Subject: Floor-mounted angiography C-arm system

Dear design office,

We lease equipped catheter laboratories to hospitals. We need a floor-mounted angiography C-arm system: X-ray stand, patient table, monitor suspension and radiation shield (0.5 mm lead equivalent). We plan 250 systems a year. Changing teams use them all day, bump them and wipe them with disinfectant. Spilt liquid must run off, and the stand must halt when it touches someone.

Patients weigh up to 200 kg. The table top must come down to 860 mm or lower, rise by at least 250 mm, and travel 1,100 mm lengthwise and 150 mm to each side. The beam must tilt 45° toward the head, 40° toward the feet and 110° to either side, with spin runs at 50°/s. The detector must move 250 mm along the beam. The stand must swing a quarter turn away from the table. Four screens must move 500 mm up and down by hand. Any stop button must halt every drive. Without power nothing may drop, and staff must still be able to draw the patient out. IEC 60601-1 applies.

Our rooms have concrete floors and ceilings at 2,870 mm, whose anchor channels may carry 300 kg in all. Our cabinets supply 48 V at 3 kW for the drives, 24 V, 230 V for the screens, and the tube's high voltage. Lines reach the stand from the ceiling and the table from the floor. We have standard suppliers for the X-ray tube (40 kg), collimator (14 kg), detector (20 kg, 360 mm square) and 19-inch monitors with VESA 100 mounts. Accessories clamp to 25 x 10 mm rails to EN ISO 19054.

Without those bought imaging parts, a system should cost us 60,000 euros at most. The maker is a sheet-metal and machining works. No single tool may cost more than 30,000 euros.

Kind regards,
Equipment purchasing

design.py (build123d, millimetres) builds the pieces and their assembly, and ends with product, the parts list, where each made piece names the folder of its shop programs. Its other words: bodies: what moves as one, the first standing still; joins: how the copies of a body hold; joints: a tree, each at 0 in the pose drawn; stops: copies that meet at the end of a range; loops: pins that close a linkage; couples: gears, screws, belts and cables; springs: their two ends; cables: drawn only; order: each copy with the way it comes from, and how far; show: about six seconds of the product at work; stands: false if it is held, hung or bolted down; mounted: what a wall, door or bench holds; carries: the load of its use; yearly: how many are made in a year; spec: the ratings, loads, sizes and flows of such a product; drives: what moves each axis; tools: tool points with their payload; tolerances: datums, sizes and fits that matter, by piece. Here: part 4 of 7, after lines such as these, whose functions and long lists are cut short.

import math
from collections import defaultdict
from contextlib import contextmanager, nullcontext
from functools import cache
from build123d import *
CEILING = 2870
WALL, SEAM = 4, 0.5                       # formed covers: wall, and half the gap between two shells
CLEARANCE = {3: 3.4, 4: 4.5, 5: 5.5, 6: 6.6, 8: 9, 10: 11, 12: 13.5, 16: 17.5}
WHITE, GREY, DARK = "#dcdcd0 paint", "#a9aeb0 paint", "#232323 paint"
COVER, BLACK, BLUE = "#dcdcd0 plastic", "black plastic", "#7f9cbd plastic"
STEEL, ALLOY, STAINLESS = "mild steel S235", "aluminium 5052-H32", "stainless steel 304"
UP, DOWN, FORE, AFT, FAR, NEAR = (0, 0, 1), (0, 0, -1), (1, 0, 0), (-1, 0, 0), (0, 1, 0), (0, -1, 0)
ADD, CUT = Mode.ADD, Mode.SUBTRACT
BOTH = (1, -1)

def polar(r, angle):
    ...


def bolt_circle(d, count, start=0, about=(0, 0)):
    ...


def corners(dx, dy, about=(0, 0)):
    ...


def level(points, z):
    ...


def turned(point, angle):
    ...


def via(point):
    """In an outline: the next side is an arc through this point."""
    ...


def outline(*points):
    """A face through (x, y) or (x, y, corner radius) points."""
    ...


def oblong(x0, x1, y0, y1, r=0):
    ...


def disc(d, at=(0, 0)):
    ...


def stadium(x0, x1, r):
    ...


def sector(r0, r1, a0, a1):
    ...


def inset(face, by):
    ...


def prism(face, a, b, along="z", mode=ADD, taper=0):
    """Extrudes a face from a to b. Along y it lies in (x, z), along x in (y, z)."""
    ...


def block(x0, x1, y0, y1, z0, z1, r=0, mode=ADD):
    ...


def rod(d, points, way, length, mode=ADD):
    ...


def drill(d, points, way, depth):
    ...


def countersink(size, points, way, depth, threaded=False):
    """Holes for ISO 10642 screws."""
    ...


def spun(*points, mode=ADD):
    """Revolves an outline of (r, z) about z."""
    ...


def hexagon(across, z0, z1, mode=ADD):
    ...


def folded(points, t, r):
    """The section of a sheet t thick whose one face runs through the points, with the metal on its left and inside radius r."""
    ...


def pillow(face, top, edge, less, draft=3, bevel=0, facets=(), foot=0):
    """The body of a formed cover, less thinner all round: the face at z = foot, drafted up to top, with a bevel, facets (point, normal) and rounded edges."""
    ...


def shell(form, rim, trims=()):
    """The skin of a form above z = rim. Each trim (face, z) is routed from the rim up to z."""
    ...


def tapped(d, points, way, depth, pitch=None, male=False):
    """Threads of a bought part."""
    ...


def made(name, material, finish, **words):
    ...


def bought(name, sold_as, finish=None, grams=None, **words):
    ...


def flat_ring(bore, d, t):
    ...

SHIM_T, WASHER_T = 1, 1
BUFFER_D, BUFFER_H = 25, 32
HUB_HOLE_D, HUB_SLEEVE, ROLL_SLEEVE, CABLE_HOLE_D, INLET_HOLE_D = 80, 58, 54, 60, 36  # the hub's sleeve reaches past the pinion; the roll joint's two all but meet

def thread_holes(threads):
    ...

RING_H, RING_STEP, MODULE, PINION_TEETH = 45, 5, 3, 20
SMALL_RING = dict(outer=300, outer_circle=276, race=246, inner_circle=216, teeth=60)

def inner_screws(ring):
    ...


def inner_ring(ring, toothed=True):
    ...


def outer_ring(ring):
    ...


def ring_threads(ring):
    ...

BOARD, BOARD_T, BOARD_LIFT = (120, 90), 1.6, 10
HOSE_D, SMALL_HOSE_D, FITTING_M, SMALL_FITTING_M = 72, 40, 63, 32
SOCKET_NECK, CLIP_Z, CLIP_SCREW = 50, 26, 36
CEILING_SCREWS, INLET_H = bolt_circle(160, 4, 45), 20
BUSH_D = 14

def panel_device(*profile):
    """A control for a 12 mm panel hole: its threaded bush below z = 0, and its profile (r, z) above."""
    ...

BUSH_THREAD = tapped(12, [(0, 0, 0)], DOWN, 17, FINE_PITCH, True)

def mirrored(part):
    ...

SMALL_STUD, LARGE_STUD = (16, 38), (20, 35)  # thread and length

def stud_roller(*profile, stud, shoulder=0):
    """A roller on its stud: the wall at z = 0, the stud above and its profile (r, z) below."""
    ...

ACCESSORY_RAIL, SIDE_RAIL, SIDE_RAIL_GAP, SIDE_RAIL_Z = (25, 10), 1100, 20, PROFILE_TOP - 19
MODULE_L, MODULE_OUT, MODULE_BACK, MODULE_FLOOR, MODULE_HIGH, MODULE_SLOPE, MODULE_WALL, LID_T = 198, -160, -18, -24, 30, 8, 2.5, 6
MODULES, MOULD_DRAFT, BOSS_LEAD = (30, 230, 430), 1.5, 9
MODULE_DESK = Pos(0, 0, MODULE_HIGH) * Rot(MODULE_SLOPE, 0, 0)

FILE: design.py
MODULE_STOP = Pos(0, MODULE_OUT, MODULE_FLOOR) * Rot(90 - MOULD_DRAFT, 0, 0) * Pos(62, 16, 0)
LID_SCREWS, LID_CABLE, CLAW_SCREWS = corners(168, 108, (0, -88)), (-15, -140), [(side * x, -12) for x in (22, 52, 82) for side in BOTH]
CLAMP_AT, CLAW_L = (0, -ACCESSORY_RAIL[1] / 2, MODULE_FLOOR), 186
GRIP_STICKS, SMALL_STICKS, BRAKE_KNOB = [(-32, -62), (52, -62)], [(-72, -58), (-22, -58), (-47, -90)], (55, -70)
KEYS, KEYPAD, TOUCH_PANEL, PANEL_BUSH = [(x, y) for x in (-72, -40, -8, 24, 56) for y in (-118, -140)], (-86, 70, -150, -108), (-88, 78, -140, -36), (20, -122)


def rail_slot():
    """Slides on the accessory rail from its end, past the spacers."""
    h, t = ACCESSORY_RAIL[0] / 2 + 0.2, ACCESSORY_RAIL[1] + 0.2
    return outline((0.2, -h), (0.2, -8), (10, -8), (10, 8), (0.2, 8), (0.2, h), (-t, h), (-t, -h))


def rail_hook(length):
    """With the hole of the insert whose set screw clamps it from below."""
    prism(rail_slot(), -length, length, "x", CUT)
    drill(6, [CLAMP_AT], UP, -MODULE_FLOOR - 5)


def claw_section():
    return (oblong(MODULE_BACK + 0.2, 7, MODULE_FLOOR, 24, 2) - rail_slot()).face()


@made("Rail claw", "aluminium 6063-T6", WHITE)
def make_rail_claw():
    with BuildPart() as p:
        prism(claw_section(), -CLAW_L / 2, CLAW_L / 2, "x")
        drill(5, [CLAMP_AT], UP, -MODULE_FLOOR - 5)
        drill(5, level(CLAW_SCREWS, MODULE_FLOOR), UP, 7)
    return p.part


def desk_panel(size, t):
    """A self-adhesive panel about its threaded bush, which passes through the desk."""
    prism(Pos(*PANEL_BUSH).inverse() * oblong(*size, 5), 0, t)
    rod(12, [(0, 0, 0)], DOWN, 17)


@bought("Keypad", "sealed CANopen keypad 24 V, 10 keys, self-adhesive, with bush M12 x 1 and flying lead", "#c4c7c2 plastic", 40, threads=BUSH_THREAD)
def make_keypad():
    with BuildPart() as p:
        desk_panel(KEYPAD, 1.5)
        for key in KEYS:
            prism(Pos(*PANEL_BUSH).inverse() * Pos(*key) * oblong(-9, 9, -6, 6, 4), 1.5, 2.5)
    return p.part


@bought("Touch panel", "7-inch touch display 24 V with CANopen, self-adhesive, with bush M12 x 1 and flying lead", "#8d9296 plastic", 180, threads=BUSH_THREAD)
def make_touch_panel():
    with BuildPart() as p:
        desk_panel(TOUCH_PANEL, 5)
        prism(Pos(*PANEL_BUSH).inverse() * inset(oblong(*TOUCH_PANEL), 7), 4.5, 5, mode=CUT)
    return p.part


@bought("Clamp lever", "ratchet clamping lever M5 x 20 with flat handle", "stainless steel", 45, threads=tapped(5, [(0, 0, 0)], DOWN, 20, male=True))
def make_clamp_lever():
    """z = 0 is the screw's tip."""
    with BuildPart() as p:
        spun((0, 0), (2, 0), (2.5, -0.5), (2.5, -20), (8, -20), (8, -30, 2), (0, -30))
        prism(Rot(0, 0, 270) * stadium(0, 150, 6), -27, -24)
    return p.part


@cache
def module_form(less):
    desk = (MODULE_DESK.position, (MODULE_DESK * Pos(0, 0, 1)).position - MODULE_DESK.position)
    return pillow(oblong(-MODULE_L / 2, MODULE_L / 2, MODULE_OUT, MODULE_BACK, 10), 2 * MODULE_HIGH, 6, less, MOULD_DRAFT, facets=[desk], foot=MODULE_FLOOR)


@cache
def module_moulding():
    with BuildPart() as p:
        add(module_form(0))
        add(module_form(MODULE_WALL), mode=CUT)
        split(bisect_by=Plane.XY.offset(MODULE_FLOOR), keep=Keep.TOP)
        for x, y in LID_SCREWS:
            under_desk = MODULE_HIGH + y * math.tan(math.radians(MODULE_SLOPE)) - MODULE_WALL
            prism(disc(8.5, (x, y)), MODULE_FLOOR, under_desk + 1, taper=-0.6)
            prism(disc(4.8, (x, y)), MODULE_FLOOR, MODULE_FLOOR + BOSS_LEAD, mode=CUT, taper=0.6)
            prism(disc(3.5, (x, y)), MODULE_FLOOR + BOSS_LEAD, under_desk - 1, mode=CUT, taper=0.6)
    return p.part


def module_housing(controls=()):
    with BuildPart() as p:
        add(module_moulding())
        for place in [MODULE_DESK * Pos(*at) for at in (PANEL_BUSH, *controls)] + [MODULE_STOP] * bool(controls):
            extrude(place * Pos(0, 0, 1) * disc(12.5), -MODULE_WALL - 2, mode=CUT)
    return p.part


@made("Touch module", "ABS", COVER)
def make_touch_module():
    return module_housing()


@made("Stand module", "ABS", COVER)
def make_stand_module():
    return module_housing(GRIP_STICKS)


@made("Table module", "ABS", COVER)
def make_table_module():
    return module_housing(SMALL_STICKS + [BRAKE_KNOB])


# Each control's flying lead has a keyed plug of its own on the junction board. The module's lead is crimped after it is drawn through the cord grip.
JUNCTION, JUNCTION_AT, JUNCTION_SCREWS = (130, 40), (0, -88), corners(120, 30)
JUNCTION_PLUGS = {"lead": (-15, -12), "panel": (14, -12), "stop": (40, -12), "stick 1": (-42, 11), "stick 2": (-14, 11), "stick 3": (12, 11), "knob": (38, 11)}

@made("Junction board", "FR4", "green")
def make_junction_board():
    with BuildPart() as p:
        block(-JUNCTION[0] / 2, JUNCTION[0] / 2, -JUNCTION[1] / 2, JUNCTION[1] / 2, 0, BOARD_T)
        drill(3.2, level(JUNCTION_SCREWS, 0), UP, BOARD_T)
    return p.part


@made("Module lid", ALLOY, WHITE)
def make_module_lid():  # carries the console: 500 N on the desk's front edge bend it with 70 MPa
    with BuildPart() as p:
        block(-MODULE_L / 2 + 1, MODULE_L / 2 - 1, MODULE_OUT + 1, 7, 0, LID_T, 9)
        drill(CLEARANCE[4], level(LID_SCREWS, 0), UP, LID_T)
        drill(CLEARANCE[5], level(CLAW_SCREWS, 0), UP, LID_T)
        drill(CLEARANCE[6], [(*CLAMP_AT[:2], 0)], UP, LID_T)
        drill(BUSH_D, [(*LID_CABLE, 0)], UP, LID_T)
        drill(3, [(JUNCTION_AT[0] + x, JUNCTION_AT[1] + y, 0) for x, y in JUNCTION_SCREWS], UP, LID_T)
    return p.part


@bought("Stand joystick", "CAN joystick 24 V with enabling grip", COVER, 150, threads=BUSH_THREAD)
def make_stand_joystick():
    return panel_device((24, 0), (22, 6), (19, 10), (19, 42, 10), (26, 56, 8), (26, 76, 8))


@bought("Detector joystick", "CAN joystick 24 V with rocker", COVER, 110, threads=BUSH_THREAD)
def make_detector_joystick():
    return panel_device((20, 0), (18, 8), (14, 12), (14, 74, 5))


@bought("Collimator joystick", "miniature CAN joystick 24 V", "#34383c plastic", 40, threads=BUSH_THREAD)
def make_collimator_joystick():
    return panel_device((15, 0), (12, 8), (5, 12), (5, 16), (9, 18), (9, 40, 3))


@bought("Table knob", "panning knob with brake-release switch, 24 V", COVER, 130, threads=BUSH_THREAD)
def make_table_knob():
    return panel_device((24, 0), (24, 22), (29, 24), (29, 52, 8))


@bought("Stop button", "emergency stop button, two break contacts, 24 V", "#b0201c plastic", 30, threads=BUSH_THREAD)
def make_stop_button():
    return panel_device((9, 0), (9, 4), (12, 5), (12, 13, 3))


HOLDER_X, LEVER_X = 752, 862


@made("Switch holder", "PA12", COVER)
def make_switch_holder():
    with BuildPart() as p:
        block(-27, 27, -20, 7, MODULE_FLOOR, 22, 4)
        block(-27, 27, -58, -14, -58, 10, 8)
        block(-22.3, 22.3, -53.3, -22.7, -53, 11, 6, CUT)
        drill(16, [(0, -38, -58)], UP, 6)
        rail_hook(54)
    return p.part


@bought("Hand switch", "two-stage exposure hand switch 24 V", "#dcd8c0 plastic", 120)
def make_hand_switch():
    with BuildPart() as p:
        block(-22, 22, -53, -23, -53, 58, 6.5)
        fillet(p.faces().sort_by(Axis.Z)[-1].edges(), 5)
        block(-9, 9, -56, -50, 22, 42, 2)
    return p.part


@made("Rail end stop", "PA12", BLACK)
def make_rail_end_stop():
    """Keeps the modules on the rail; its handle hangs down."""
    with BuildPart() as p:
        block(-10, 10, -18, 7, MODULE_FLOOR, 19, 3)
        prism(outline((8, 6, 4), (-8, 12, 4), (-34, -42, 5), (-19, -49, 5)), -28, -18, "y")
        rail_hook(20)
    return p.part


# ================================================================ monitor suspension
BOOM_AT, BOOM_HEADING, BOOM_DROP, BOOM_LENGTH, BOOM_PIVOT = (3643, 1558), 224, 42, 1140, 2578
BOOM_LOW, BOOM_HIGH, BOOM_SWING = 45, 8, 120  # degrees below level at the ends of its lift
CEILING_RAIL, CEILING_RAIL_Y, CEILING_RAIL_Z, TROLLEY_Z = (2190, 4120), 330, 2750, 2800
CEILING_ANCHORS, CEILING_STOPS = (2280, 3155, 4030), (2250, 4060)  # both lie evenly about the rail's middle
ANCHOR_ROWS = (CEILING_RAIL_Y - 18, CEILING_RAIL_Y + 108)  # one on each side of the rollers' track
TROLLEY_TOP, TROLLEY_T, TROLLEY_L, TROLLEY_ROLLERS = 2844, 10, 560, (-230, 230)
BOOM_RING, FORK_PLATE_T = TROLLEY_TOP - TROLLEY_T, 12
FORK_PLATE = BOOM_RING - RING_H - FORK_PLATE_T
FORK_SCREWS = bolt_circle(SMALL_RING["outer_circle"], 8)
BOOM_TUBE, LINK_TUBE, LINK_UP, SPRING_FROM, SPRING_AT = (80, 60, 5), (80, 36, 3), 80, (4, -88), (520, -62)
LUG_IN, LUG_T, PIN_D, BUSH_SEAT, BOOM_TAIL, BOOM_ELBOW = 42, 8, 20, 23, 120, polar(85, 250)
BOOM_COVER_SCREWS, BOOM_SPACER, BOOM_EARTH = [(200, 0), (950, 0)], 55, (340, 0)
BOOM_SIDE, KNUCKLE_R = BOOM_TUBE[0] / 2 + BOOM_SPACER + WALL, (155, 112)
KNUCKLE_SIDE, HANGER_PLATE = BOOM_SIDE + 10, -100
SWING_BUFFER_R, TROLLEY_CLIPS = 172, [(250, -70), (250, 30)]
# The monitors' leads come along the closed track and leave it by an elbow. Their hose rolls in a level loop on a tray, and a tow tube on the trolley carries it on from there.
# Sizes across are from the middle between the rails.
TRACK_X, TRACK_Y, TRACK_SIZE, TRACK_WALL = (-183, 2117), 60, (70, 90), 6
TRACK_ANCHORS, TRACK_ELBOW, TRACK_FEED = (-60, 620, 1300, 1980), (2070, CEILING - 55), 60
HOSE_TRAY_X, HOSE_TRAY_T, HOSE_TRAY_WALL, HOSE_TRAY_FLANGE = (617, TRACK_X[1]), 2, -268, -294
HOSE_TRAY_SCREWS, HOSE_TRAY_ROWS = range(677, 2058, 460), (HOSE_TRAY_FLANGE + 10, TRACK_Y - 20)
TRACK_FOOT, TOW_TUBE, TOW_Y, TOW_X = CEILING - TRACK_SIZE[1], (50, 50, 2), -238, (-1715, 90)


TRACK_ROLLER_D, ROLLER_PLAY = 47, 0.4
ROLLER_REACH = TRACK_ROLLER_D / 2 + 0.02


@bought("Track roller", "combined track roller bearing 47 x 20 with side roller, on eccentric stud M20 x 1.5", "steel", 380, threads=tapped(LARGE_STUD[0], [(0, 0, LARGE_STUD[1])], DOWN, 30, 1.5, True))
def make_track_roller():
    return stud_roller((15, -2), (TRACK_ROLLER_D / 2, -2), (TRACK_ROLLER_D / 2, -21), (TRACK_ROLLER_D / 2 - 1, -22), (18, -22), (6, -22.95), stud=LARGE_STUD, shoulder=-SHIM_T)


def channel(y, low, high):
    """The points of a channel for the track rollers, in a face at y that looks toward smaller y."""
    return [(y, high), (y + 20, high), (y + 20, low), (y, low)]


def ceiling_section():
    y, z = CEILING_RAIL_Y, CEILING_RAIL_Z
    face = outline((y, z, 4), (y + 90, z, 12), (y + 90, CEILING - 10), (y + 125, CEILING - 10), (y + 125, CEILING), (y - 35, CEILING), (y - 35, CEILING - 10), (y, CEILING - 10),
                   *channel(y, TROLLEY_Z - ROLLER_REACH, TROLLEY_Z + ROLLER_REACH + ROLLER_PLAY))
    return Face(face.outer_wire(), [oblong(y + 28, y + 83, z + 8, CEILING - 8, 6).outer_wire()])


@made("Ceiling rail", "aluminium 6063-T6", "#a5a59a paint")
def make_ceiling_rail():
    """About its middle, drilled alike toward both ends."""
    half, middle = (CEILING_RAIL[1] - CEILING_RAIL[0]) / 2, sum(CEILING_RAIL) / 2
    with BuildPart() as p:
        prism(ceiling_section(), -half, half, "x")
        drill(CLEARANCE[12], [(x - middle, y, CEILING) for x in CEILING_ANCHORS for y in ANCHOR_ROWS], DOWN, 10)
        drill(8, [(x - middle, CEILING_RAIL_Y + 20, TROLLEY_Z) for x in CEILING_STOPS], FAR, 9)
    return p.part


def track_section():
    face = oblong(TRACK_Y - TRACK_SIZE[0] / 2, TRACK_Y + TRACK_SIZE[0] / 2, TRACK_FOOT, CEILING, TRACK_WALL + 2)
    return Face(face.outer_wire(), [inset(face, TRACK_WALL).outer_wire()])


@made("Cable track", "aluminium 6063-T6", "#a5a59a paint")
def make_cable_track():
    """Its screws go up through holes in its floor."""
    with BuildPart() as p:
        prism(track_section(), *TRACK_X, "x")
        drill(8, [(TRACK_X[0] + 40, TRACK_Y, TRACK_FOOT)], UP, TRACK_WALL)
        drill(5, [(x, HOSE_TRAY_ROWS[1], TRACK_FOOT) for x in HOSE_TRAY_SCREWS], UP, TRACK_WALL)
        drill(15, [(x, TRACK_Y, TRACK_FOOT) for x in TRACK_ANCHORS], UP, TRACK_WALL)
        drill(CLEARANCE[8], [(x, TRACK_Y, CEILING) for x in TRACK_ANCHORS], DOWN, TRACK_WALL)
        drill(INLET_HOLE_D, [(TRACK_FEED, TRACK_Y, CEILING)], DOWN, TRACK_WALL)
        drill(SMALL_FITTING_M + 1, [(TRACK_ELBOW[0], TRACK_Y, TRACK_ELBOW[1])], NEAR, TRACK_SIZE[0])
    return p.part


@made("Hose tray", ALLOY, "#a5a59a paint")
def make_hose_tray():
    with BuildPart() as p:
        prism(folded([(HOSE_TRAY_ROWS[1] + 10, TRACK_FOOT), (HOSE_TRAY_WALL, TRACK_FOOT), (HOSE_TRAY_WALL, CEILING), (HOSE_TRAY_FLANGE, CEILING)], HOSE_TRAY_T, 2), *HOSE_TRAY_X, "x")
        drill(CLEARANCE[6], [(x, HOSE_TRAY_ROWS[0], CEILING) for x in HOSE_TRAY_SCREWS], DOWN, HOSE_TRAY_T)
        drill(CLEARANCE[5], [(x, HOSE_TRAY_ROWS[1], TRACK_FOOT) for x in HOSE_TRAY_SCREWS], DOWN, HOSE_TRAY_T)
    return p.part


@made("Tow tube", STEEL, WHITE)
def make_tow_tube():
    with BuildPart() as p:
        box_tube(TOW_TUBE, *TOW_X)
    return p.part


@bought("Tube bush", "barbed bell-mouth bush for square tube 50 x 2, bore 41", COVER, 8, material="TPE")
def make_tube_bush():
    half, wall = TOW_TUBE[0] / 2, TOW_TUBE[2]
    with BuildPart() as p:
        block(-half, half, -half, half, 0, 5, 2 * wall)
        block(wall - half - 0.02, half - wall + 0.02, wall - half - 0.02, half - wall + 0.02, -12, 0, wall)
        spun((0, -12), (20.5, -12), (20.5, 2), (23, 5), (0, 5), mode=CUT)
    return p.part


def swing_stops():
    gap = 2 * math.degrees(math.asin(BUFFER_D / 2 / SWING_BUFFER_R))
    return [polar(SWING_BUFFER_R, BOOM_HEADING + 180 + s * (BOOM_SWING + gap)) for s in BOTH]


@made("Trolley", STEEL, WHITE)
def make_trolley():
    y, low = CEILING_RAIL_Y - 3, TROLLEY_Z - 28
    with BuildPart() as p:
        prism(folded([(y, low), (y, TROLLEY_TOP), (-y, TROLLEY_TOP), (-y, low)], TROLLEY_T, 12), -TROLLEY_L / 2, TROLLEY_L / 2, "x")
        drill(LARGE_STUD[0] + 0.1, [(x, -y, TROLLEY_Z) for x in TROLLEY_ROLLERS], FAR, 2 * y)
        drill(10, level(inner_screws(SMALL_RING), TROLLEY_TOP), DOWN, TROLLEY_T)
        drill(8, level(swing_stops(), TROLLEY_TOP), DOWN, TROLLEY_T)
        drill(5, [(x - CLIP_SCREW, y, TROLLEY_TOP) for x, y in TROLLEY_CLIPS], DOWN, TROLLEY_T)
    return p.part


BOOM_RING_NAME = "four-point slewing ring bearing 300 x 45 without teeth, preloaded"


@bought("Boom ring inner", BOOM_RING_NAME, "steel", 6500)
def make_boom_ring_inner():
    return inner_ring(SMALL_RING, False)


@bought("Boom ring outer", BOOM_RING_NAME, WHITE, 7000, threads=ring_threads(SMALL_RING))
def make_boom_ring_outer():
    return outer_ring(SMALL_RING)


@made("Fork plate", STEEL, WHITE)
def make_fork_plate():
    with BuildPart() as p:
        prism(disc(2 * SWING_BUFFER_R + 30), 0, FORK_PLATE_T)
        drill(CLEARANCE[10], level(FORK_SCREWS, 0), UP, FORK_PLATE_T)
        drill(8, [(-SWING_BUFFER_R, 0, 0)], UP, FORK_PLATE_T)
        drill(CABLE_HOLE_D, [(0, 0, 0)], UP, FORK_PLATE_T)
    return p.part


def boom_stops():
    """Pins across the fork, which the arm's tail meets."""
    off = (BOOM_TUBE[1] + PIN_D) / 2
    return [turned((15 - BOOM_TAIL, off), -BOOM_LOW), turned((15 - BOOM_TAIL, -off), -BOOM_HIGH)]


FORK_TOP = FORK_PLATE - BOOM_PIVOT


@made("Fork lug", STEEL, WHITE)
def make_fork_lug():  # about the boom's pivot
    with BuildPart() as p:
        prism(outline((-60, FORK_TOP), (-60, 125, 20), (-100, 75, 30), (-136, -38, 20), (-20, -118, 25), (35, -110, 25), (55, 0, 60), (40, FORK_TOP)), 0, LUG_T)
        drill(PIN_D + 0.1, level([(0, 0), (0, LINK_UP), SPRING_FROM] + boom_stops(), 0), UP, LUG_T)
    return p.part


def box_tube(size, x0, x1):
    """Along x: size is its depth in z, its height in y and its wall."""
    z, y, wall = size[0] / 2, size[1] / 2, size[2]
    prism(oblong(-y, y, -z, z, 2 * wall), x0, x1, "x")
    prism(oblong(wall - y, y - wall, wall - z, z - wall, wall), x0, x1, "x", CUT)


@made("Boom arm", STEEL, WHITE)
def make_boom_arm():
    with BuildPart() as p:
        box_tube(BOOM_TUBE, -BOOM_TAIL, BOOM_LENGTH + 32)
        drill(BUSH_SEAT, [(x, 0, -BOOM_TUBE[0] / 2) for x in (0, BOOM_LENGTH)], UP, BOOM_TUBE[0])
        drill(5, level(BOOM_COVER_SCREWS, -BOOM_TUBE[0] / 2), UP, BOOM_TUBE[0])
    return p.part


@made("Boom link", STEEL, WHITE)
def make_boom_link():
    with BuildPart() as p:
        box_tube(LINK_TUBE, -22, BOOM_LENGTH + 22)
        drill(BUSH_SEAT, [(x, 0, -LINK_TUBE[0] / 2) for x in (0, BOOM_LENGTH)], UP, LINK_TUBE[0])
    return p.part


@made("Spring lug", STEEL, WHITE)
def make_spring_lug():
    x, y = SPRING_AT
    with BuildPart() as p:
        prism(outline((x - 60, 14, 5), (x - 24, y - 22, 16), (x + 24, y - 22, 16), (x + 60, 14, 5)), 0, LUG_T + 2)
        drill(PIN_D + 0.1, [(x, y, 0)], UP, LUG_T + 2)
    return p.part


@made("Hanger lug", STEEL, WHITE)
def make_hanger_lug():  # about the lower pivot
    with BuildPart() as p:
        prism(outline((-32, HANGER_PLATE + 10), (32, HANGER_PLATE + 10), (40, 0, 60), (24, LINK_UP + 20, 18), (-24, LINK_UP + 20, 18), (-40, 0, 60)), 0, LUG_T)
        drill(PIN_D + 0.1, [(0, y, 0) for y in (0, LINK_UP)], UP, LUG_T)
    return p.part


@made("Hanger plate", STEEL, WHITE)
def make_hanger_plate():
    with BuildPart() as p:
        block(-45, 45, -57, 57, 0, 10, 22)
        drill(40, [(0, 0, 0)], UP, 10)
    return p.part


PIN_GRIP = 2 * (LUG_IN + LUG_T)


PIN_THREAD, DISC_SPRING_H, TAKE_UP, THIN_NUT_H = 22, 2.3, 3, 8
# The fork's lugs are welded on a gauge 1.5 wider than drawn, so that the arm enters; 300 N of the spring's force draw them in. The spring bears on a ring that passes over
# the pin's shoulder, so that two nuts, locked on each other, can take up scatter and wear.
make_take_up_ring = bought("Take-up ring", f"hardened support washer 20.5 x 44 x {TAKE_UP}", "blackened steel", 28)(lambda: flat_ring(20.5, 44, TAKE_UP))


@bought("Thin nut M16", "ISO4035 M16")
def make_thin_nut():
    with BuildPart() as p:
        hexagon(24, 0, THIN_NUT_H)
        drill(16, [(0, 0, 0)], UP, THIN_NUT_H)
    return p.part


@bought("Boom pin", f"shoulder screw ISO 7379 20 x {PIN_GRIP}, M16", "blackened steel", 350, threads=tapped(16, [(0, 0, -PIN_GRIP)], DOWN, PIN_THREAD, male=True))
def make_boom_pin():
    with BuildPart() as p:
        spun((0, -PIN_GRIP - PIN_THREAD), (8, -PIN_GRIP - PIN_THREAD), (8, -PIN_GRIP), (PIN_D / 2 - 0.5, -PIN_GRIP), (PIN_D / 2, 0.5 - PIN_GRIP), (PIN_D / 2, 0), (15, 0), (15, 14), (0, 14))
        hexagon(10, 14, 6, CUT)
    return p.part


@bought("Pivot bush", "flanged plain bearing 20 x 23 x 11.5, steel-backed PTFE", "steel", 12)
def make_pivot_bush():
    bore, seat = PIN_D / 2 + 0.03, BUSH_SEAT / 2 + 0.025
    with BuildPart() as p:
        spun((bore, -10), (seat - 0.5, -10), (seat, -9), (seat, 0), (15, 0), (15, 1.5), (bore, 1.5))
    return p.part


@made("Friction washer", "acetal (POM)", BLACK)
def make_friction_washer():  # round the flange of a bush
    return flat_ring(30.5, 58, LUG_IN - BOOM_TUBE[0] / 2)


@bought("Disc spring", "disc spring DIN 2093 34 x 16.3 x 2, 2.85 high when free, 4.5 kN as set", "blackened steel", 11)
def make_disc_spring():  # presses the fork onto the friction washers; drawn flat
    return flat_ring(16.3, 34, DISC_SPRING_H)


def spring_ends():
    """In the fork's side view."""
    return SPRING_FROM, turned(SPRING_AT, -BOOM_DROP)


SPRING_SIDE, SPRING_EYE = 20.5, 38.5


@bought("Gas spring", "gas spring 20/40, 5000 N, 80 stroke, oil-damped both ways, with filling valve and bushed eyes", "blackened steel", 2300)
def make_gas_spring():  # two share the load; if one fails, the boom sinks slowly onto its stop
    length = math.dist(*spring_ends())
    eyes = [(x, 0, -SPRING_EYE / 2) for x in (0, length)]
    with BuildPart() as p:
        rod(20, [(0, 0, 0)], FORE, length)
        rod(40, [(150, 0, 0)], FORE, length - 200)
        rod(32, eyes, UP, SPRING_EYE)
        drill(PIN_D + 0.1, eyes, UP, SPRING_EYE)
    return p.part


@cache
def boom_form(less):
    top, low = KNUCKLE_R
    with BuildPart() as p:
        add(pillow(outline((-40, -118), (BOOM_LENGTH + 20, -72), (BOOM_LENGTH + 20, 110), (-40, 128)), BOOM_SIDE, 34, less, 3))
        add(pillow(disc(2 * top), KNUCKLE_SIDE, 24, less, 3))
        add(pillow(disc(2 * low, (BOOM_LENGTH, 0)), KNUCKLE_SIDE, 24, less, 3))
    return p.part


def boom_trims(far=False):
    """Openings for the fork and the hanger, over the whole lift, and for the hose's elbow."""
    return [(sector(110, 175, 76, 168), LUG_IN + LUG_T + 3), (Pos(BOOM_LENGTH, 0) * sector(80, 150, 248, 348), 60)] + [(disc(SMALL_FITTING_M + 0.6, BOOM_ELBOW), KNUCKLE_SIDE + 1)] * (not far)


def boom_cover(far):
    with BuildPart() as p:
        shell(boom_form, SEAM, boom_trims(far))
        drill(CLEARANCE[5], level(BOOM_COVER_SCREWS, BOOM_SIDE), DOWN, WALL)
    return p.part


@made("Boom cover near", "ABS", COVER)
def make_boom_cover_near():
    return boom_cover(False)


@made("Boom cover far", "ABS", COVER)
def make_boom_cover_far():
    return mirrored(boom_cover(True))


# Friction couplings: two plugs, each fitted in a tube's honed end and held by two rows of M6 screws. z = 0 is the collar's middle.
PLUG, PLUG_PLAY, PLUG_ROWS, COLLAR, HONED = 40, 0.06, (10, 30), 5, 0.5
LARGE_TUBE, SMALL_TUBE, TUBE_WALL = 80, 50, 3
COUPLING_SWING, KNUCKLE_SWING = 150, 22


def plug_seat(tube):
    return tube - 2 * TUBE_WALL + HONED


def plug_rows(shoulder):
    return [shoulder + math.copysign(row, shoulder) for row in PLUG_ROWS]


def plug_threads(tube, shoulder):
    return [t for s in BOTH for t in tapped(6, [(0, s * (plug_seat(tube) - PLUG_PLAY) / 2, z) for z in plug_rows(shoulder)], (0, -s, 0), 11)]


def stop_lug(r0, r1, swing=0):
    return sector(r0, r1, -10 - swing, 10 + swing)


def coupling_socket(tube):
    plug, stem = (plug_seat(tube) - PLUG_PLAY) / 2, 0.2 * tube
    with BuildPart() as p:
        spun((stem + 0.03, 0.05), (tube / 2, 0.05), (tube / 2, COLLAR), (plug, COLLAR), (plug, COLLAR + PLUG - 1), (plug - 1, COLLAR + PLUG), (stem - 3, COLLAR + PLUG), (stem - 3, 41),
             (stem + 0.03, 41), (stem + 0.03, 28), (stem + 4.1, 28), (stem + 4.1, 21), (stem + 0.03, 21))
        prism(stop_lug(stem + 2, plug - 1, COUPLING_SWING), 0, 4.2, mode=CUT)
        thread_holes(plug_threads(tube, COLLAR))
    return p.part


def coupling_spindle(tube):
    plug, stem = (plug_seat(tube) - PLUG_PLAY) / 2, 0.2 * tube
    with BuildPart() as p:
        spun((stem - 3, -COLLAR - PLUG), (plug - 1, -COLLAR - PLUG), (plug, 1 - COLLAR - PLUG), (plug, -COLLAR), (tube / 2, -COLLAR), (tube / 2, 0), (stem, 0),
             (stem, 21), (stem + 4, 21), (stem + 4, 27.9), (stem, 27.9), (stem, 40.9), (stem - 3, 40.9))
        prism(stop_lug(stem + 2.2, plug - 1.2), 0, 4)
        thread_holes(plug_threads(tube, -COLLAR))
    return p.part


COUPLING = "pendant swivel coupling for %d mm tube, with friction brake and stops"
make_large_socket = bought("Large coupling socket", COUPLING % LARGE_TUBE, WHITE, 1100, threads=plug_threads(LARGE_TUBE, COLLAR))(lambda: coupling_socket(LARGE_TUBE))
make_large_spindle = bought("Large coupling spindle", COUPLING % LARGE_TUBE, WHITE, 1400, threads=plug_threads(LARGE_TUBE, -COLLAR))(lambda: coupling_spindle(LARGE_TUBE))
make_small_socket = bought("Small coupling socket", COUPLING % SMALL_TUBE, WHITE, 400, threads=plug_threads(SMALL_TUBE, COLLAR))(lambda: coupling_socket(SMALL_TUBE))
make_small_spindle = bought("Small coupling spindle", COUPLING % SMALL_TUBE, WHITE, 500, threads=plug_threads(SMALL_TUBE, -COLLAR))(lambda: coupling_spindle(SMALL_TUBE))


def plug_tube(tube, length, ends=(0,), d=None):
    """A tube along z, honed and drilled for a plug at the ends named (0 the lower, 1 the upper). d: its outside, if it has a thicker wall."""
    d = d or tube
    with BuildPart() as p:
        spun((tube / 2 - TUBE_WALL, 0), (d / 2, 0), (d / 2, length), (tube / 2 - TUBE_WALL, length))
        drill(plug_seat(tube), [(0, 0, 0)], UP, length if 1 in ends else PLUG + 2)
        drill(CLEARANCE[6], [(0, -d / 2, abs(end * length - row)) for end in ends for row in PLUG_ROWS], FAR, d)
    return p.part


NECK_L = 110


@made("Neck tube", STEEL, WHITE)
def make_neck_tube():
    return plug_tube(LARGE_TUBE, NECK_L)


TURN_STOP_R, TURN_STOP_T, MONITOR_SWING = 65, 6, 135


@made("Turn stop", STEEL, WHITE)
def make_turn_stop():
    """Stands radially behind the neck, and meets the frame's bow."""
    r = LARGE_TUBE / 2
    with BuildPart() as p:
        prism(outline((r, 75), (r, 40), (r + 8, 32), (r + 8, -42, 4), (TURN_STOP_R, -42, 4), (TURN_STOP_R, 55, 10)), -TURN_STOP_T / 2, TURN_STOP_T / 2)
    return p.part


# The monitor frame: x along the screens, y away from the viewer, about the neck's axis.
MONITOR_HEADING, MONITOR, MONITOR_Z, MONITOR_BACK = -17, (424, 350, 60), 1166, -45
MONITORS = [(k - 1.5) * (MONITOR[0] + 1) for k in range(4)]
LOWER_PIVOT = BOOM_PIVOT - BOOM_LENGTH * math.sin(math.radians(BOOM_DROP))
NECK = LOWER_PIVOT + HANGER_PLATE - NECK_L - COLLAR
HEAD_PLATE = NECK - COLLAR - NECK_L - 10
BEAM_Y, FRAME_POST_X, FRAME_POST_Y, HANDLE_Z, HANDLE_D, HANDLE_Y = MONITOR_BACK + 3, 885, -62, 910, 32, (-150, 40)
HANDLE_PLATE = HANDLE_Z + HANDLE_D / 2
FRAME_POST_D, FRAME_POST_TOP, BOW_D, BOW_TOP = 40, 1425, 28, 1576
BEAM_TUBE, POST_TUBE, BENT_WALL = (70, 40, 3), (100, 60, 3), 2
BOX_SCREWS, MONITOR_LEADS, VIDEO_LEADS, POST_AXIS = (-45, 45), MONITOR_Z + 90, MONITOR_Z + 120, BEAM_Y + 70


@bought("Monitor", "19-inch medical monitor 230 V, class I, with fused inlet and outlet, fibre-optic DVI input, VESA 100", "#0c0c0e plastic", 6500, threads=tapped(4, [(x, 0, z) for x, z in corners(100, 100)], NEAR, 12))
def make_monitor():
    w, h, t = MONITOR[0] / 2, MONITOR[1] / 2, MONITOR[2]
    with BuildPart() as p:
        prism(oblong(-w, w, -h, h, 5), -t, -25, "y")
        prism(oblong(-w + 50, w - 50, -h + 40, h - 40, 20), -25, 0, "y")
        prism(oblong(-w + 22, w - 22, -h + 22, h - 22), -t, 3 - t, "y", CUT)
        block(-35, 35, -t + 5, -30, -h - 9, -h + 1, 8)
        drill(4, [(x, 0, z) for x, z in corners(100, 100)], NEAR, 12)
    return p.part


@made("Monitor plate", STEEL, WHITE)
def make_monitor_plate():  # VESA 100
    with BuildPart() as p:
        block(-62, 62, -62, 62, 0, 3, 8)
        drill(CLEARANCE[4], level(corners(100, 100), 0), UP, 3)
    return p.part


@made("Monitor beam", STEEL, WHITE)
def make_monitor_beam():
    with BuildPart() as p:
        box_tube(BEAM_TUBE, -FRAME_POST_X - 15, FRAME_POST_X + 15)
    return p.part


@made("Monitor post", STEEL, "#b5b2a2 paint")
def make_monitor_post():
    with BuildPart() as p:
        box_tube(POST_TUBE, HANDLE_PLATE + 10, HEAD_PLATE)
        drill(BUSH_D, [(MONITOR_LEADS, 0, -50), (VIDEO_LEADS, 0, -50)], UP, 100)
        drill(BUSH_D, [(MONITOR_LEADS, 0, 0)], NEAR, 30)
    return p.part


@made("Post plate", STEEL, WHITE)
def make_post_plate():  # one at each end of the post
    with BuildPart() as p:
        block(-62, 62, HANDLE_Y[0] - 18, 66, 0, 10, 8)
        drill(36, [(0, 18, 0)], UP, 10)
        drill(5, [(x, HANDLE_Y[0] - 18, 5) for x in BOX_SCREWS], FAR, 14)
    return p.part


# The post's covers slide on from the front: z = 0 is the open back, y = 0 the post plate's underside.
BOX_BACK, BOX_HALF, BOX_WALL, HEAD_BOX, HANDLE_BOX = 62, 80, 3, (-44, 64), (-64, 27)
BOX_DEPTH = BOX_BACK - HANDLE_Y[0] + 18 + BOX_WALL


@cache
def box_form(heights, less):
    return pillow(oblong(-BOX_HALF, BOX_HALF, *heights, 22), BOX_DEPTH, 10, less, MOULD_DRAFT)


def post_cover(heights, toward_post):
    with BuildPart() as p:
        add(box_form(heights, 0))
        add(box_form(heights, BOX_WALL), mode=CUT)
        split(bisect_by=Plane.XY, keep=Keep.TOP)
        prism(outline((-53.5, -1), (-52, BOX_BACK + 4, 6), (52, BOX_BACK + 4, 6), (53.5, -1)), 5, 100 * toward_post, "y", CUT)
        if toward_post > 0:
            z = BOX_BACK - HANDLE_Y[0]
            prism(outline((4, -1), (1, z), via((-16, z + 16.5)), (-33, z), (-36, -1)), -100, 100, "x", CUT)
        else:
            prism(outline((42.5, -1), (41, BOX_BACK), via((0, BOX_BACK + 40.5)), (-41, BOX_BACK), (-42.5, -1)), 5, 100, "y", CUT)
        drill(CLEARANCE[5], [(x, 5, BOX_DEPTH) for x in BOX_SCREWS], DOWN, BOX_WALL)
    return p.part


@made("Head cover", "ABS", COVER)
def make_head_cover():
    return post_cover(HEAD_BOX, -1)


@made("Handle cover", "ABS", COVER)
def make_handle_cover():
    return post_cover(HANDLE_BOX, 1)


@bought("Knob screw", "knob screw M5 x 12, knob 36", "#8d9296 plastic", 14, threads=tapped(5, [(0, 0, 0)], DOWN, 12, male=True))
def make_knob_screw():
    with BuildPart() as p:
        spun((0, -12), (2, -12), (2.5, -11.5), (2.5, 0), (8, 0), (8, 2), (18, 2), (18, 10, 3), (0, 10))
    return p.part


@made("Frame post", STEEL, WHITE)
def make_frame_post():
    with BuildPart() as p:
        rod(FRAME_POST_D, [(0, 0, 0)], UP, FRAME_POST_TOP - HANDLE_PLATE)
        drill(BOW_D, [(0, 0, 0)], UP, FRAME_POST_TOP - HANDLE_PLATE)
    return p.part


def bent_tube(d, wall, points):
    """A tube along points (x, y) or (x, y, bend radius) in the plane z = 0."""
    edges, at = [], Vector(points[0])
    for a, (x, y, r), c in zip(points, points[1:], points[2:]):
        b = Vector(x, y)
        back, on = (Vector(a[:2]) - b).normalized(), (Vector(c[:2]) - b).normalized()
        reach = r / math.tan(math.radians(back.get_angle(on)) / 2)
        edges += [Edge.make_line(at, b + back * reach), Edge.make_tangent_arc(b + back * reach, -back, at := b + on * reach)]
    edges.append(Edge.make_line(at, points[-1]))
    start = Plane(points[0], z_dir=edges[0] % 0)
    with BuildPart() as p:
        sweep(Face(Wire.make_circle(d / 2, start), [Wire.make_circle(d / 2 - wall, start)] if wall else []), Wire(edges))
    return p.part


BOW = [(-FRAME_POST_X, FRAME_POST_TOP - 40), (-FRAME_POST_X, BOW_TOP - 38, 65), (0, BOW_TOP + 4, 8000), (FRAME_POST_X, BOW_TOP - 38, 65), (FRAME_POST_X, FRAME_POST_TOP - 40)]
HANDLE = [(0.5, HANDLE_Y[0]), (FRAME_POST_X, HANDLE_Y[0], 65), (FRAME_POST_X, HANDLE_Y[1], 65), (0.5, HANDLE_Y[1])]


@made("Frame bow", STEEL, WHITE)
def make_frame_bow():
    return bent_tube(BOW_D, BENT_WALL, BOW)


@made("Handle", STEEL, "#9aa6bd paint")
def make_handle():
    return bent_tube(HANDLE_D, BENT_WALL, HANDLE)


# ================================================================ radiation shield
SHIELD_POST, SHIELD_ARM, SHIELD_ARM_Z, SHIELD_ARM_HEADING = (1858, -203), 925, 2190, 179.5
SPRING_ARM, SPRING_ARM_HEADING, SPRING_ARM_DROP = 765, -22, 14
SHIELD_Z, SHIELD_HEADING, SHIELD_ROLL, SHIELD_OFF, SHIELD_T = 1224, -30, -9, 125, 12
SHIELD_ARM_TUBE, SLEEVE_L, KNUCKLE_REACH, CONE_L, STEM_D, HUB_D, HUB_L = (80, 50, 3), 84, 42, 130, 20, 45, 38
ELBOW_HUB_D, ELBOW_HUB_L, CONE_TIP_D, CONE_TAPER, STEM_SEAT = 56, 96, 26, 80, STEM_D + 0.1
BALL_D, BALL_Z, BALL_NECK, BALL_COLLAR, BALL_SPIGOT, BALL_TILT = 28, 24, 12, 48, 26, 12  # along the hub, from the pane; the tilt each way
POST_FOOT = SHIELD_ARM_Z + NECK_L + 2 * COLLAR
ELBOW_Z = SHIELD_ARM_Z - 2 * COLLAR - SLEEVE_L - KNUCKLE_REACH
WRIST_Z = ELBOW_Z - SPRING_ARM * math.sin(math.radians(SPRING_ARM_DROP))
STEM_SWIVEL = WRIST_Z - KNUCKLE_REACH - SLEEVE_L - COLLAR


@made("Ceiling flange", STEEL, WHITE)
def make_ceiling_flange():
    with BuildPart() as p:
        prism(disc(200), 0, 10)
        drill(CLEARANCE[12], level(CEILING_SCREWS, 0), UP, 10)
    return p.part


@made("Shield post", STEEL, WHITE)
def make_shield_post():
    return plug_tube(LARGE_TUBE, CEILING - 10 - POST_FOOT)


@made("Shield arm", STEEL, WHITE)
def make_shield_arm():
    """Coped at both ends to the tubes that it joins."""
    with BuildPart() as p:
        box_tube(SHIELD_ARM_TUBE, 28, SHIELD_ARM - 12)
        drill(LARGE_TUBE, [(0, 0, -50)], UP, 100)
        drill(ELBOW_HUB_D, [(SHIELD_ARM, 0, -50)], UP, 100)
    return p.part


@made("Elbow hub", STEEL, WHITE)
def make_elbow_hub():
    return plug_tube(SMALL_TUBE, ELBOW_HUB_L, d=ELBOW_HUB_D)


@made("Knuckle sleeve", STEEL, WHITE)
def make_knuckle_sleeve():
    return plug_tube(SMALL_TUBE, SLEEVE_L, (0, 1))


KNUCKLE = f"pendant spring arm {SPRING_ARM} long for 7 to 12 kg, with parallel guidance, friction brake and stops"  # its spring, in the tube, is left undrawn
KNUCKLE_THREADS = plug_threads(SMALL_TUBE, KNUCKLE_REACH)
KNUCKLE_BEND = 90 + SPRING_ARM_DROP  # between a fork's plug and the arm
KNUCKLE_NECK, KNUCKLE_PIN, CRANK, CRANK_PIN, PARALLEL_D = KNUCKLE_REACH - 8, 12, 15, 6, 10

@bought("Knuckle fork", KNUCKLE, WHITE, 700, threads=KNUCKLE_THREADS)
def make_knuckle_fork():
    """Turns about y; its plug points along z. The parallel rod takes the upper of its two crank pins."""
    r = (plug_seat(SMALL_TUBE) - PLUG_PLAY) / 2
    with BuildPart() as p:
        for side in BOTH:
            prism(outline((-22, 36), (-22, 24), via((0, -32.5)), (22, 24), (22, 36)), side * 11.03, side * 25, "y")
        rod(KNUCKLE_PIN, [(0, -12, 0)], FAR, 24)
        rod(CRANK_PIN, [(0, -12, side * CRANK) for side in BOTH], FAR, 24)
        spun((0, KNUCKLE_NECK), (SMALL_TUBE / 2, KNUCKLE_NECK), (SMALL_TUBE / 2, KNUCKLE_REACH), (r, KNUCKLE_REACH), (r, KNUCKLE_REACH + PLUG - 1), (r - 1, KNUCKLE_REACH + PLUG), (0, KNUCKLE_REACH + PLUG))
        thread_holes(KNUCKLE_THREADS)
    return p.part


@bought("Spring arm", KNUCKLE, WHITE, 4200)
def make_spring_arm():
    """Along z, from pivot to pivot. The crank pins' slots end its swing."""
    slot = KNUCKLE_SWING + math.degrees(math.asin(CRANK_PIN / 2 / CRANK))
    with BuildPart() as p:
        rod(SMALL_TUBE, [(0, 0, KNUCKLE_NECK)], UP, SPRING_ARM - 2 * KNUCKLE_NECK)
        for end in (Pos(0, 0), Pos(0, SPRING_ARM) * Rot(0, 0, 180)):
            prism(end * outline((-22, 36), (-22, 22), via((0, -31)), (22, 22), (22, 36)), -11, 11, "y")
            prism(end * disc(KNUCKLE_PIN + 0.05), -12, 12, "y", CUT)
            for side in BOTH:
                prism(end * Rot(0, 0, KNUCKLE_BEND + side * 90) * sector(CRANK - CRANK_PIN / 2 - 0.2, CRANK + CRANK_PIN / 2 + 0.2, -slot, slot), -12, 12, "y", CUT)
        block(-CRANK - 6.3, -5.8, -PARALLEL_D / 2 - 0.1, PARALLEL_D / 2 + 0.1, -CRANK - 1, SPRING_ARM + CRANK, mode=CUT)
    return p.part


@bought("Parallel rod", KNUCKLE, "steel", 470)
def make_parallel_rod():
    eyes = [(0, -PARALLEL_D / 2, z) for z in (0, SPRING_ARM)]
    with BuildPart() as p:
        rod(PARALLEL_D - 0.2, [(0, 0, 0)], UP, SPRING_ARM)
        rod(2 * CRANK_PIN, eyes, FAR, PARALLEL_D)
        drill(CRANK_PIN + 0.05, eyes, FAR, PARALLEL_D)
    return p.part


@made("Stem cone", STAINLESS, "stainless steel")
def make_stem_cone():
    """From its lower end: takes the stem below, and a coupling's plug above."""
    r, bore = SMALL_TUBE / 2, plug_seat(SMALL_TUBE) / 2
    with BuildPart() as p:
        spun((STEM_SEAT / 2, 0), (CONE_TIP_D / 2, 0), (r, CONE_TAPER), (r, CONE_L), (bore, CONE_L), (bore, CONE_L - PLUG - 2), (STEM_SEAT / 2, CONE_L - PLUG - 2))
        drill(CLEARANCE[6], [(0, -r, CONE_L - row) for row in PLUG_ROWS], FAR, SMALL_TUBE)
    return p.part


CONE_FOOT = STEM_SWIVEL - COLLAR - CONE_L
STEM = [(0, CONE_FOOT + 40), (0, SHIELD_Z, 40), (BALL_COLLAR - SHIELD_OFF, SHIELD_Z)]
SPIGOT_SCREWS, SPIGOT_R = (BALL_COLLAR + 8, BALL_COLLAR + 19), STEM_D / 2 - TUBE_WALL - 0.15


@made("Stem", STAINLESS, "stainless steel")
def make_stem():
    with BuildPart() as p:
        add(bent_tube(STEM_D, TUBE_WALL, STEM))
        drill(CLEARANCE[5], [(z - SHIELD_OFF, SHIELD_Z, 0) for z in SPIGOT_SCREWS], UP, STEM_D)
    return p.part


# The pane hangs at its middle on a ball
HUB_SCREWS = bolt_circle(30, 4, 45)
BALL_JOINT = f"stainless friction ball joint, ball {BALL_D}, with sprung cups and friction brake set to 6 N m"
HUB_THREADS, SPIGOT_THREADS = tapped(4, level(HUB_SCREWS, 0), UP, 12), tapped(5, [(SPIGOT_R, 0, z) for z in SPIGOT_SCREWS], AFT, 11)


@bought("Ball socket", BALL_JOINT, "stainless steel", 330, threads=HUB_THREADS)
def make_ball_socket():
    """Its mouth ends the tilt."""
    lip = lambda z: (BALL_NECK / 2 / math.cos(math.radians(BALL_TILT)) + (z - BALL_Z) * math.tan(math.radians(BALL_TILT)) + 0.03, z)
    with BuildPart() as p:
        spun((0, 0), (HUB_D / 2, 0), (HUB_D / 2, HUB_L, 8), lip(HUB_L), lip(BALL_Z), (0, BALL_Z))
        with Locations((0, 0, BALL_Z)):
            Sphere(BALL_D / 2 + 0.02, mode=CUT)
        thread_holes(HUB_THREADS)
    return p.part


@bought("Ball stud", BALL_JOINT, "stainless steel", 130, threads=SPIGOT_THREADS)
def make_ball_stud():
    neck, end = BALL_NECK / 2, BALL_COLLAR + BALL_SPIGOT
    with BuildPart() as p:
        spun((0, BALL_Z - BALL_D / 2), via((BALL_D / 2, BALL_Z)), (neck, BALL_Z + math.sqrt((BALL_D / 2) ** 2 - neck ** 2)), (neck, BALL_COLLAR - 3), (STEM_D / 2, BALL_COLLAR - 3),
             (STEM_D / 2, BALL_COLLAR), (SPIGOT_R, BALL_COLLAR), (SPIGOT_R, end - 1), (SPIGOT_R - 1, end), (0, end))
        thread_holes(SPIGOT_THREADS)
    return p.part


@made("Retaining disc", STAINLESS, "stainless steel")
def make_retaining_disc():
    with BuildPart() as p:
        prism(disc(60), 0, 4)
        countersink(4, level(HUB_SCREWS, 4), DOWN, 4)
    return p.part


@bought("Shield", "radiation protection pane of lead acrylic, 12 thick, 0.5 mm lead equivalent (IEC 61331)", "#c08a62 plastic", 6700, material="acrylic")
def make_shield():
    with BuildPart() as p:
        prism(outline((-288, -312, 45), (282, -312, 45), (322, 176, 45), (40, 168, 170), (22, 400, 40), (-180, 400, 45)), 0, SHIELD_T)
        drill(CLEARANCE[5], level(HUB_SCREWS, 0), UP, SHIELD_T)
    return p.part


# ================================================================ where each copy sits, and in which order it goes in
PLACES, BODIES, JOINS, JOINTS, COUPLES, DRIVES, STOPS, MOUNTED = defaultdict(list), defaultdict(list), [], [], [], [], [], []
STEPS = [[]]
HERE, SIDEWAYS, FLIP = Location(), Rot(90, 0, 0), Rot(180, 0, 0)


def seat(origin, z, x=None):
    return Plane(origin, x_dir=x, z_dir=z).location


def rounded(vector, digits=3):
    return [round(v, digits) + 0.0 for v in vector]
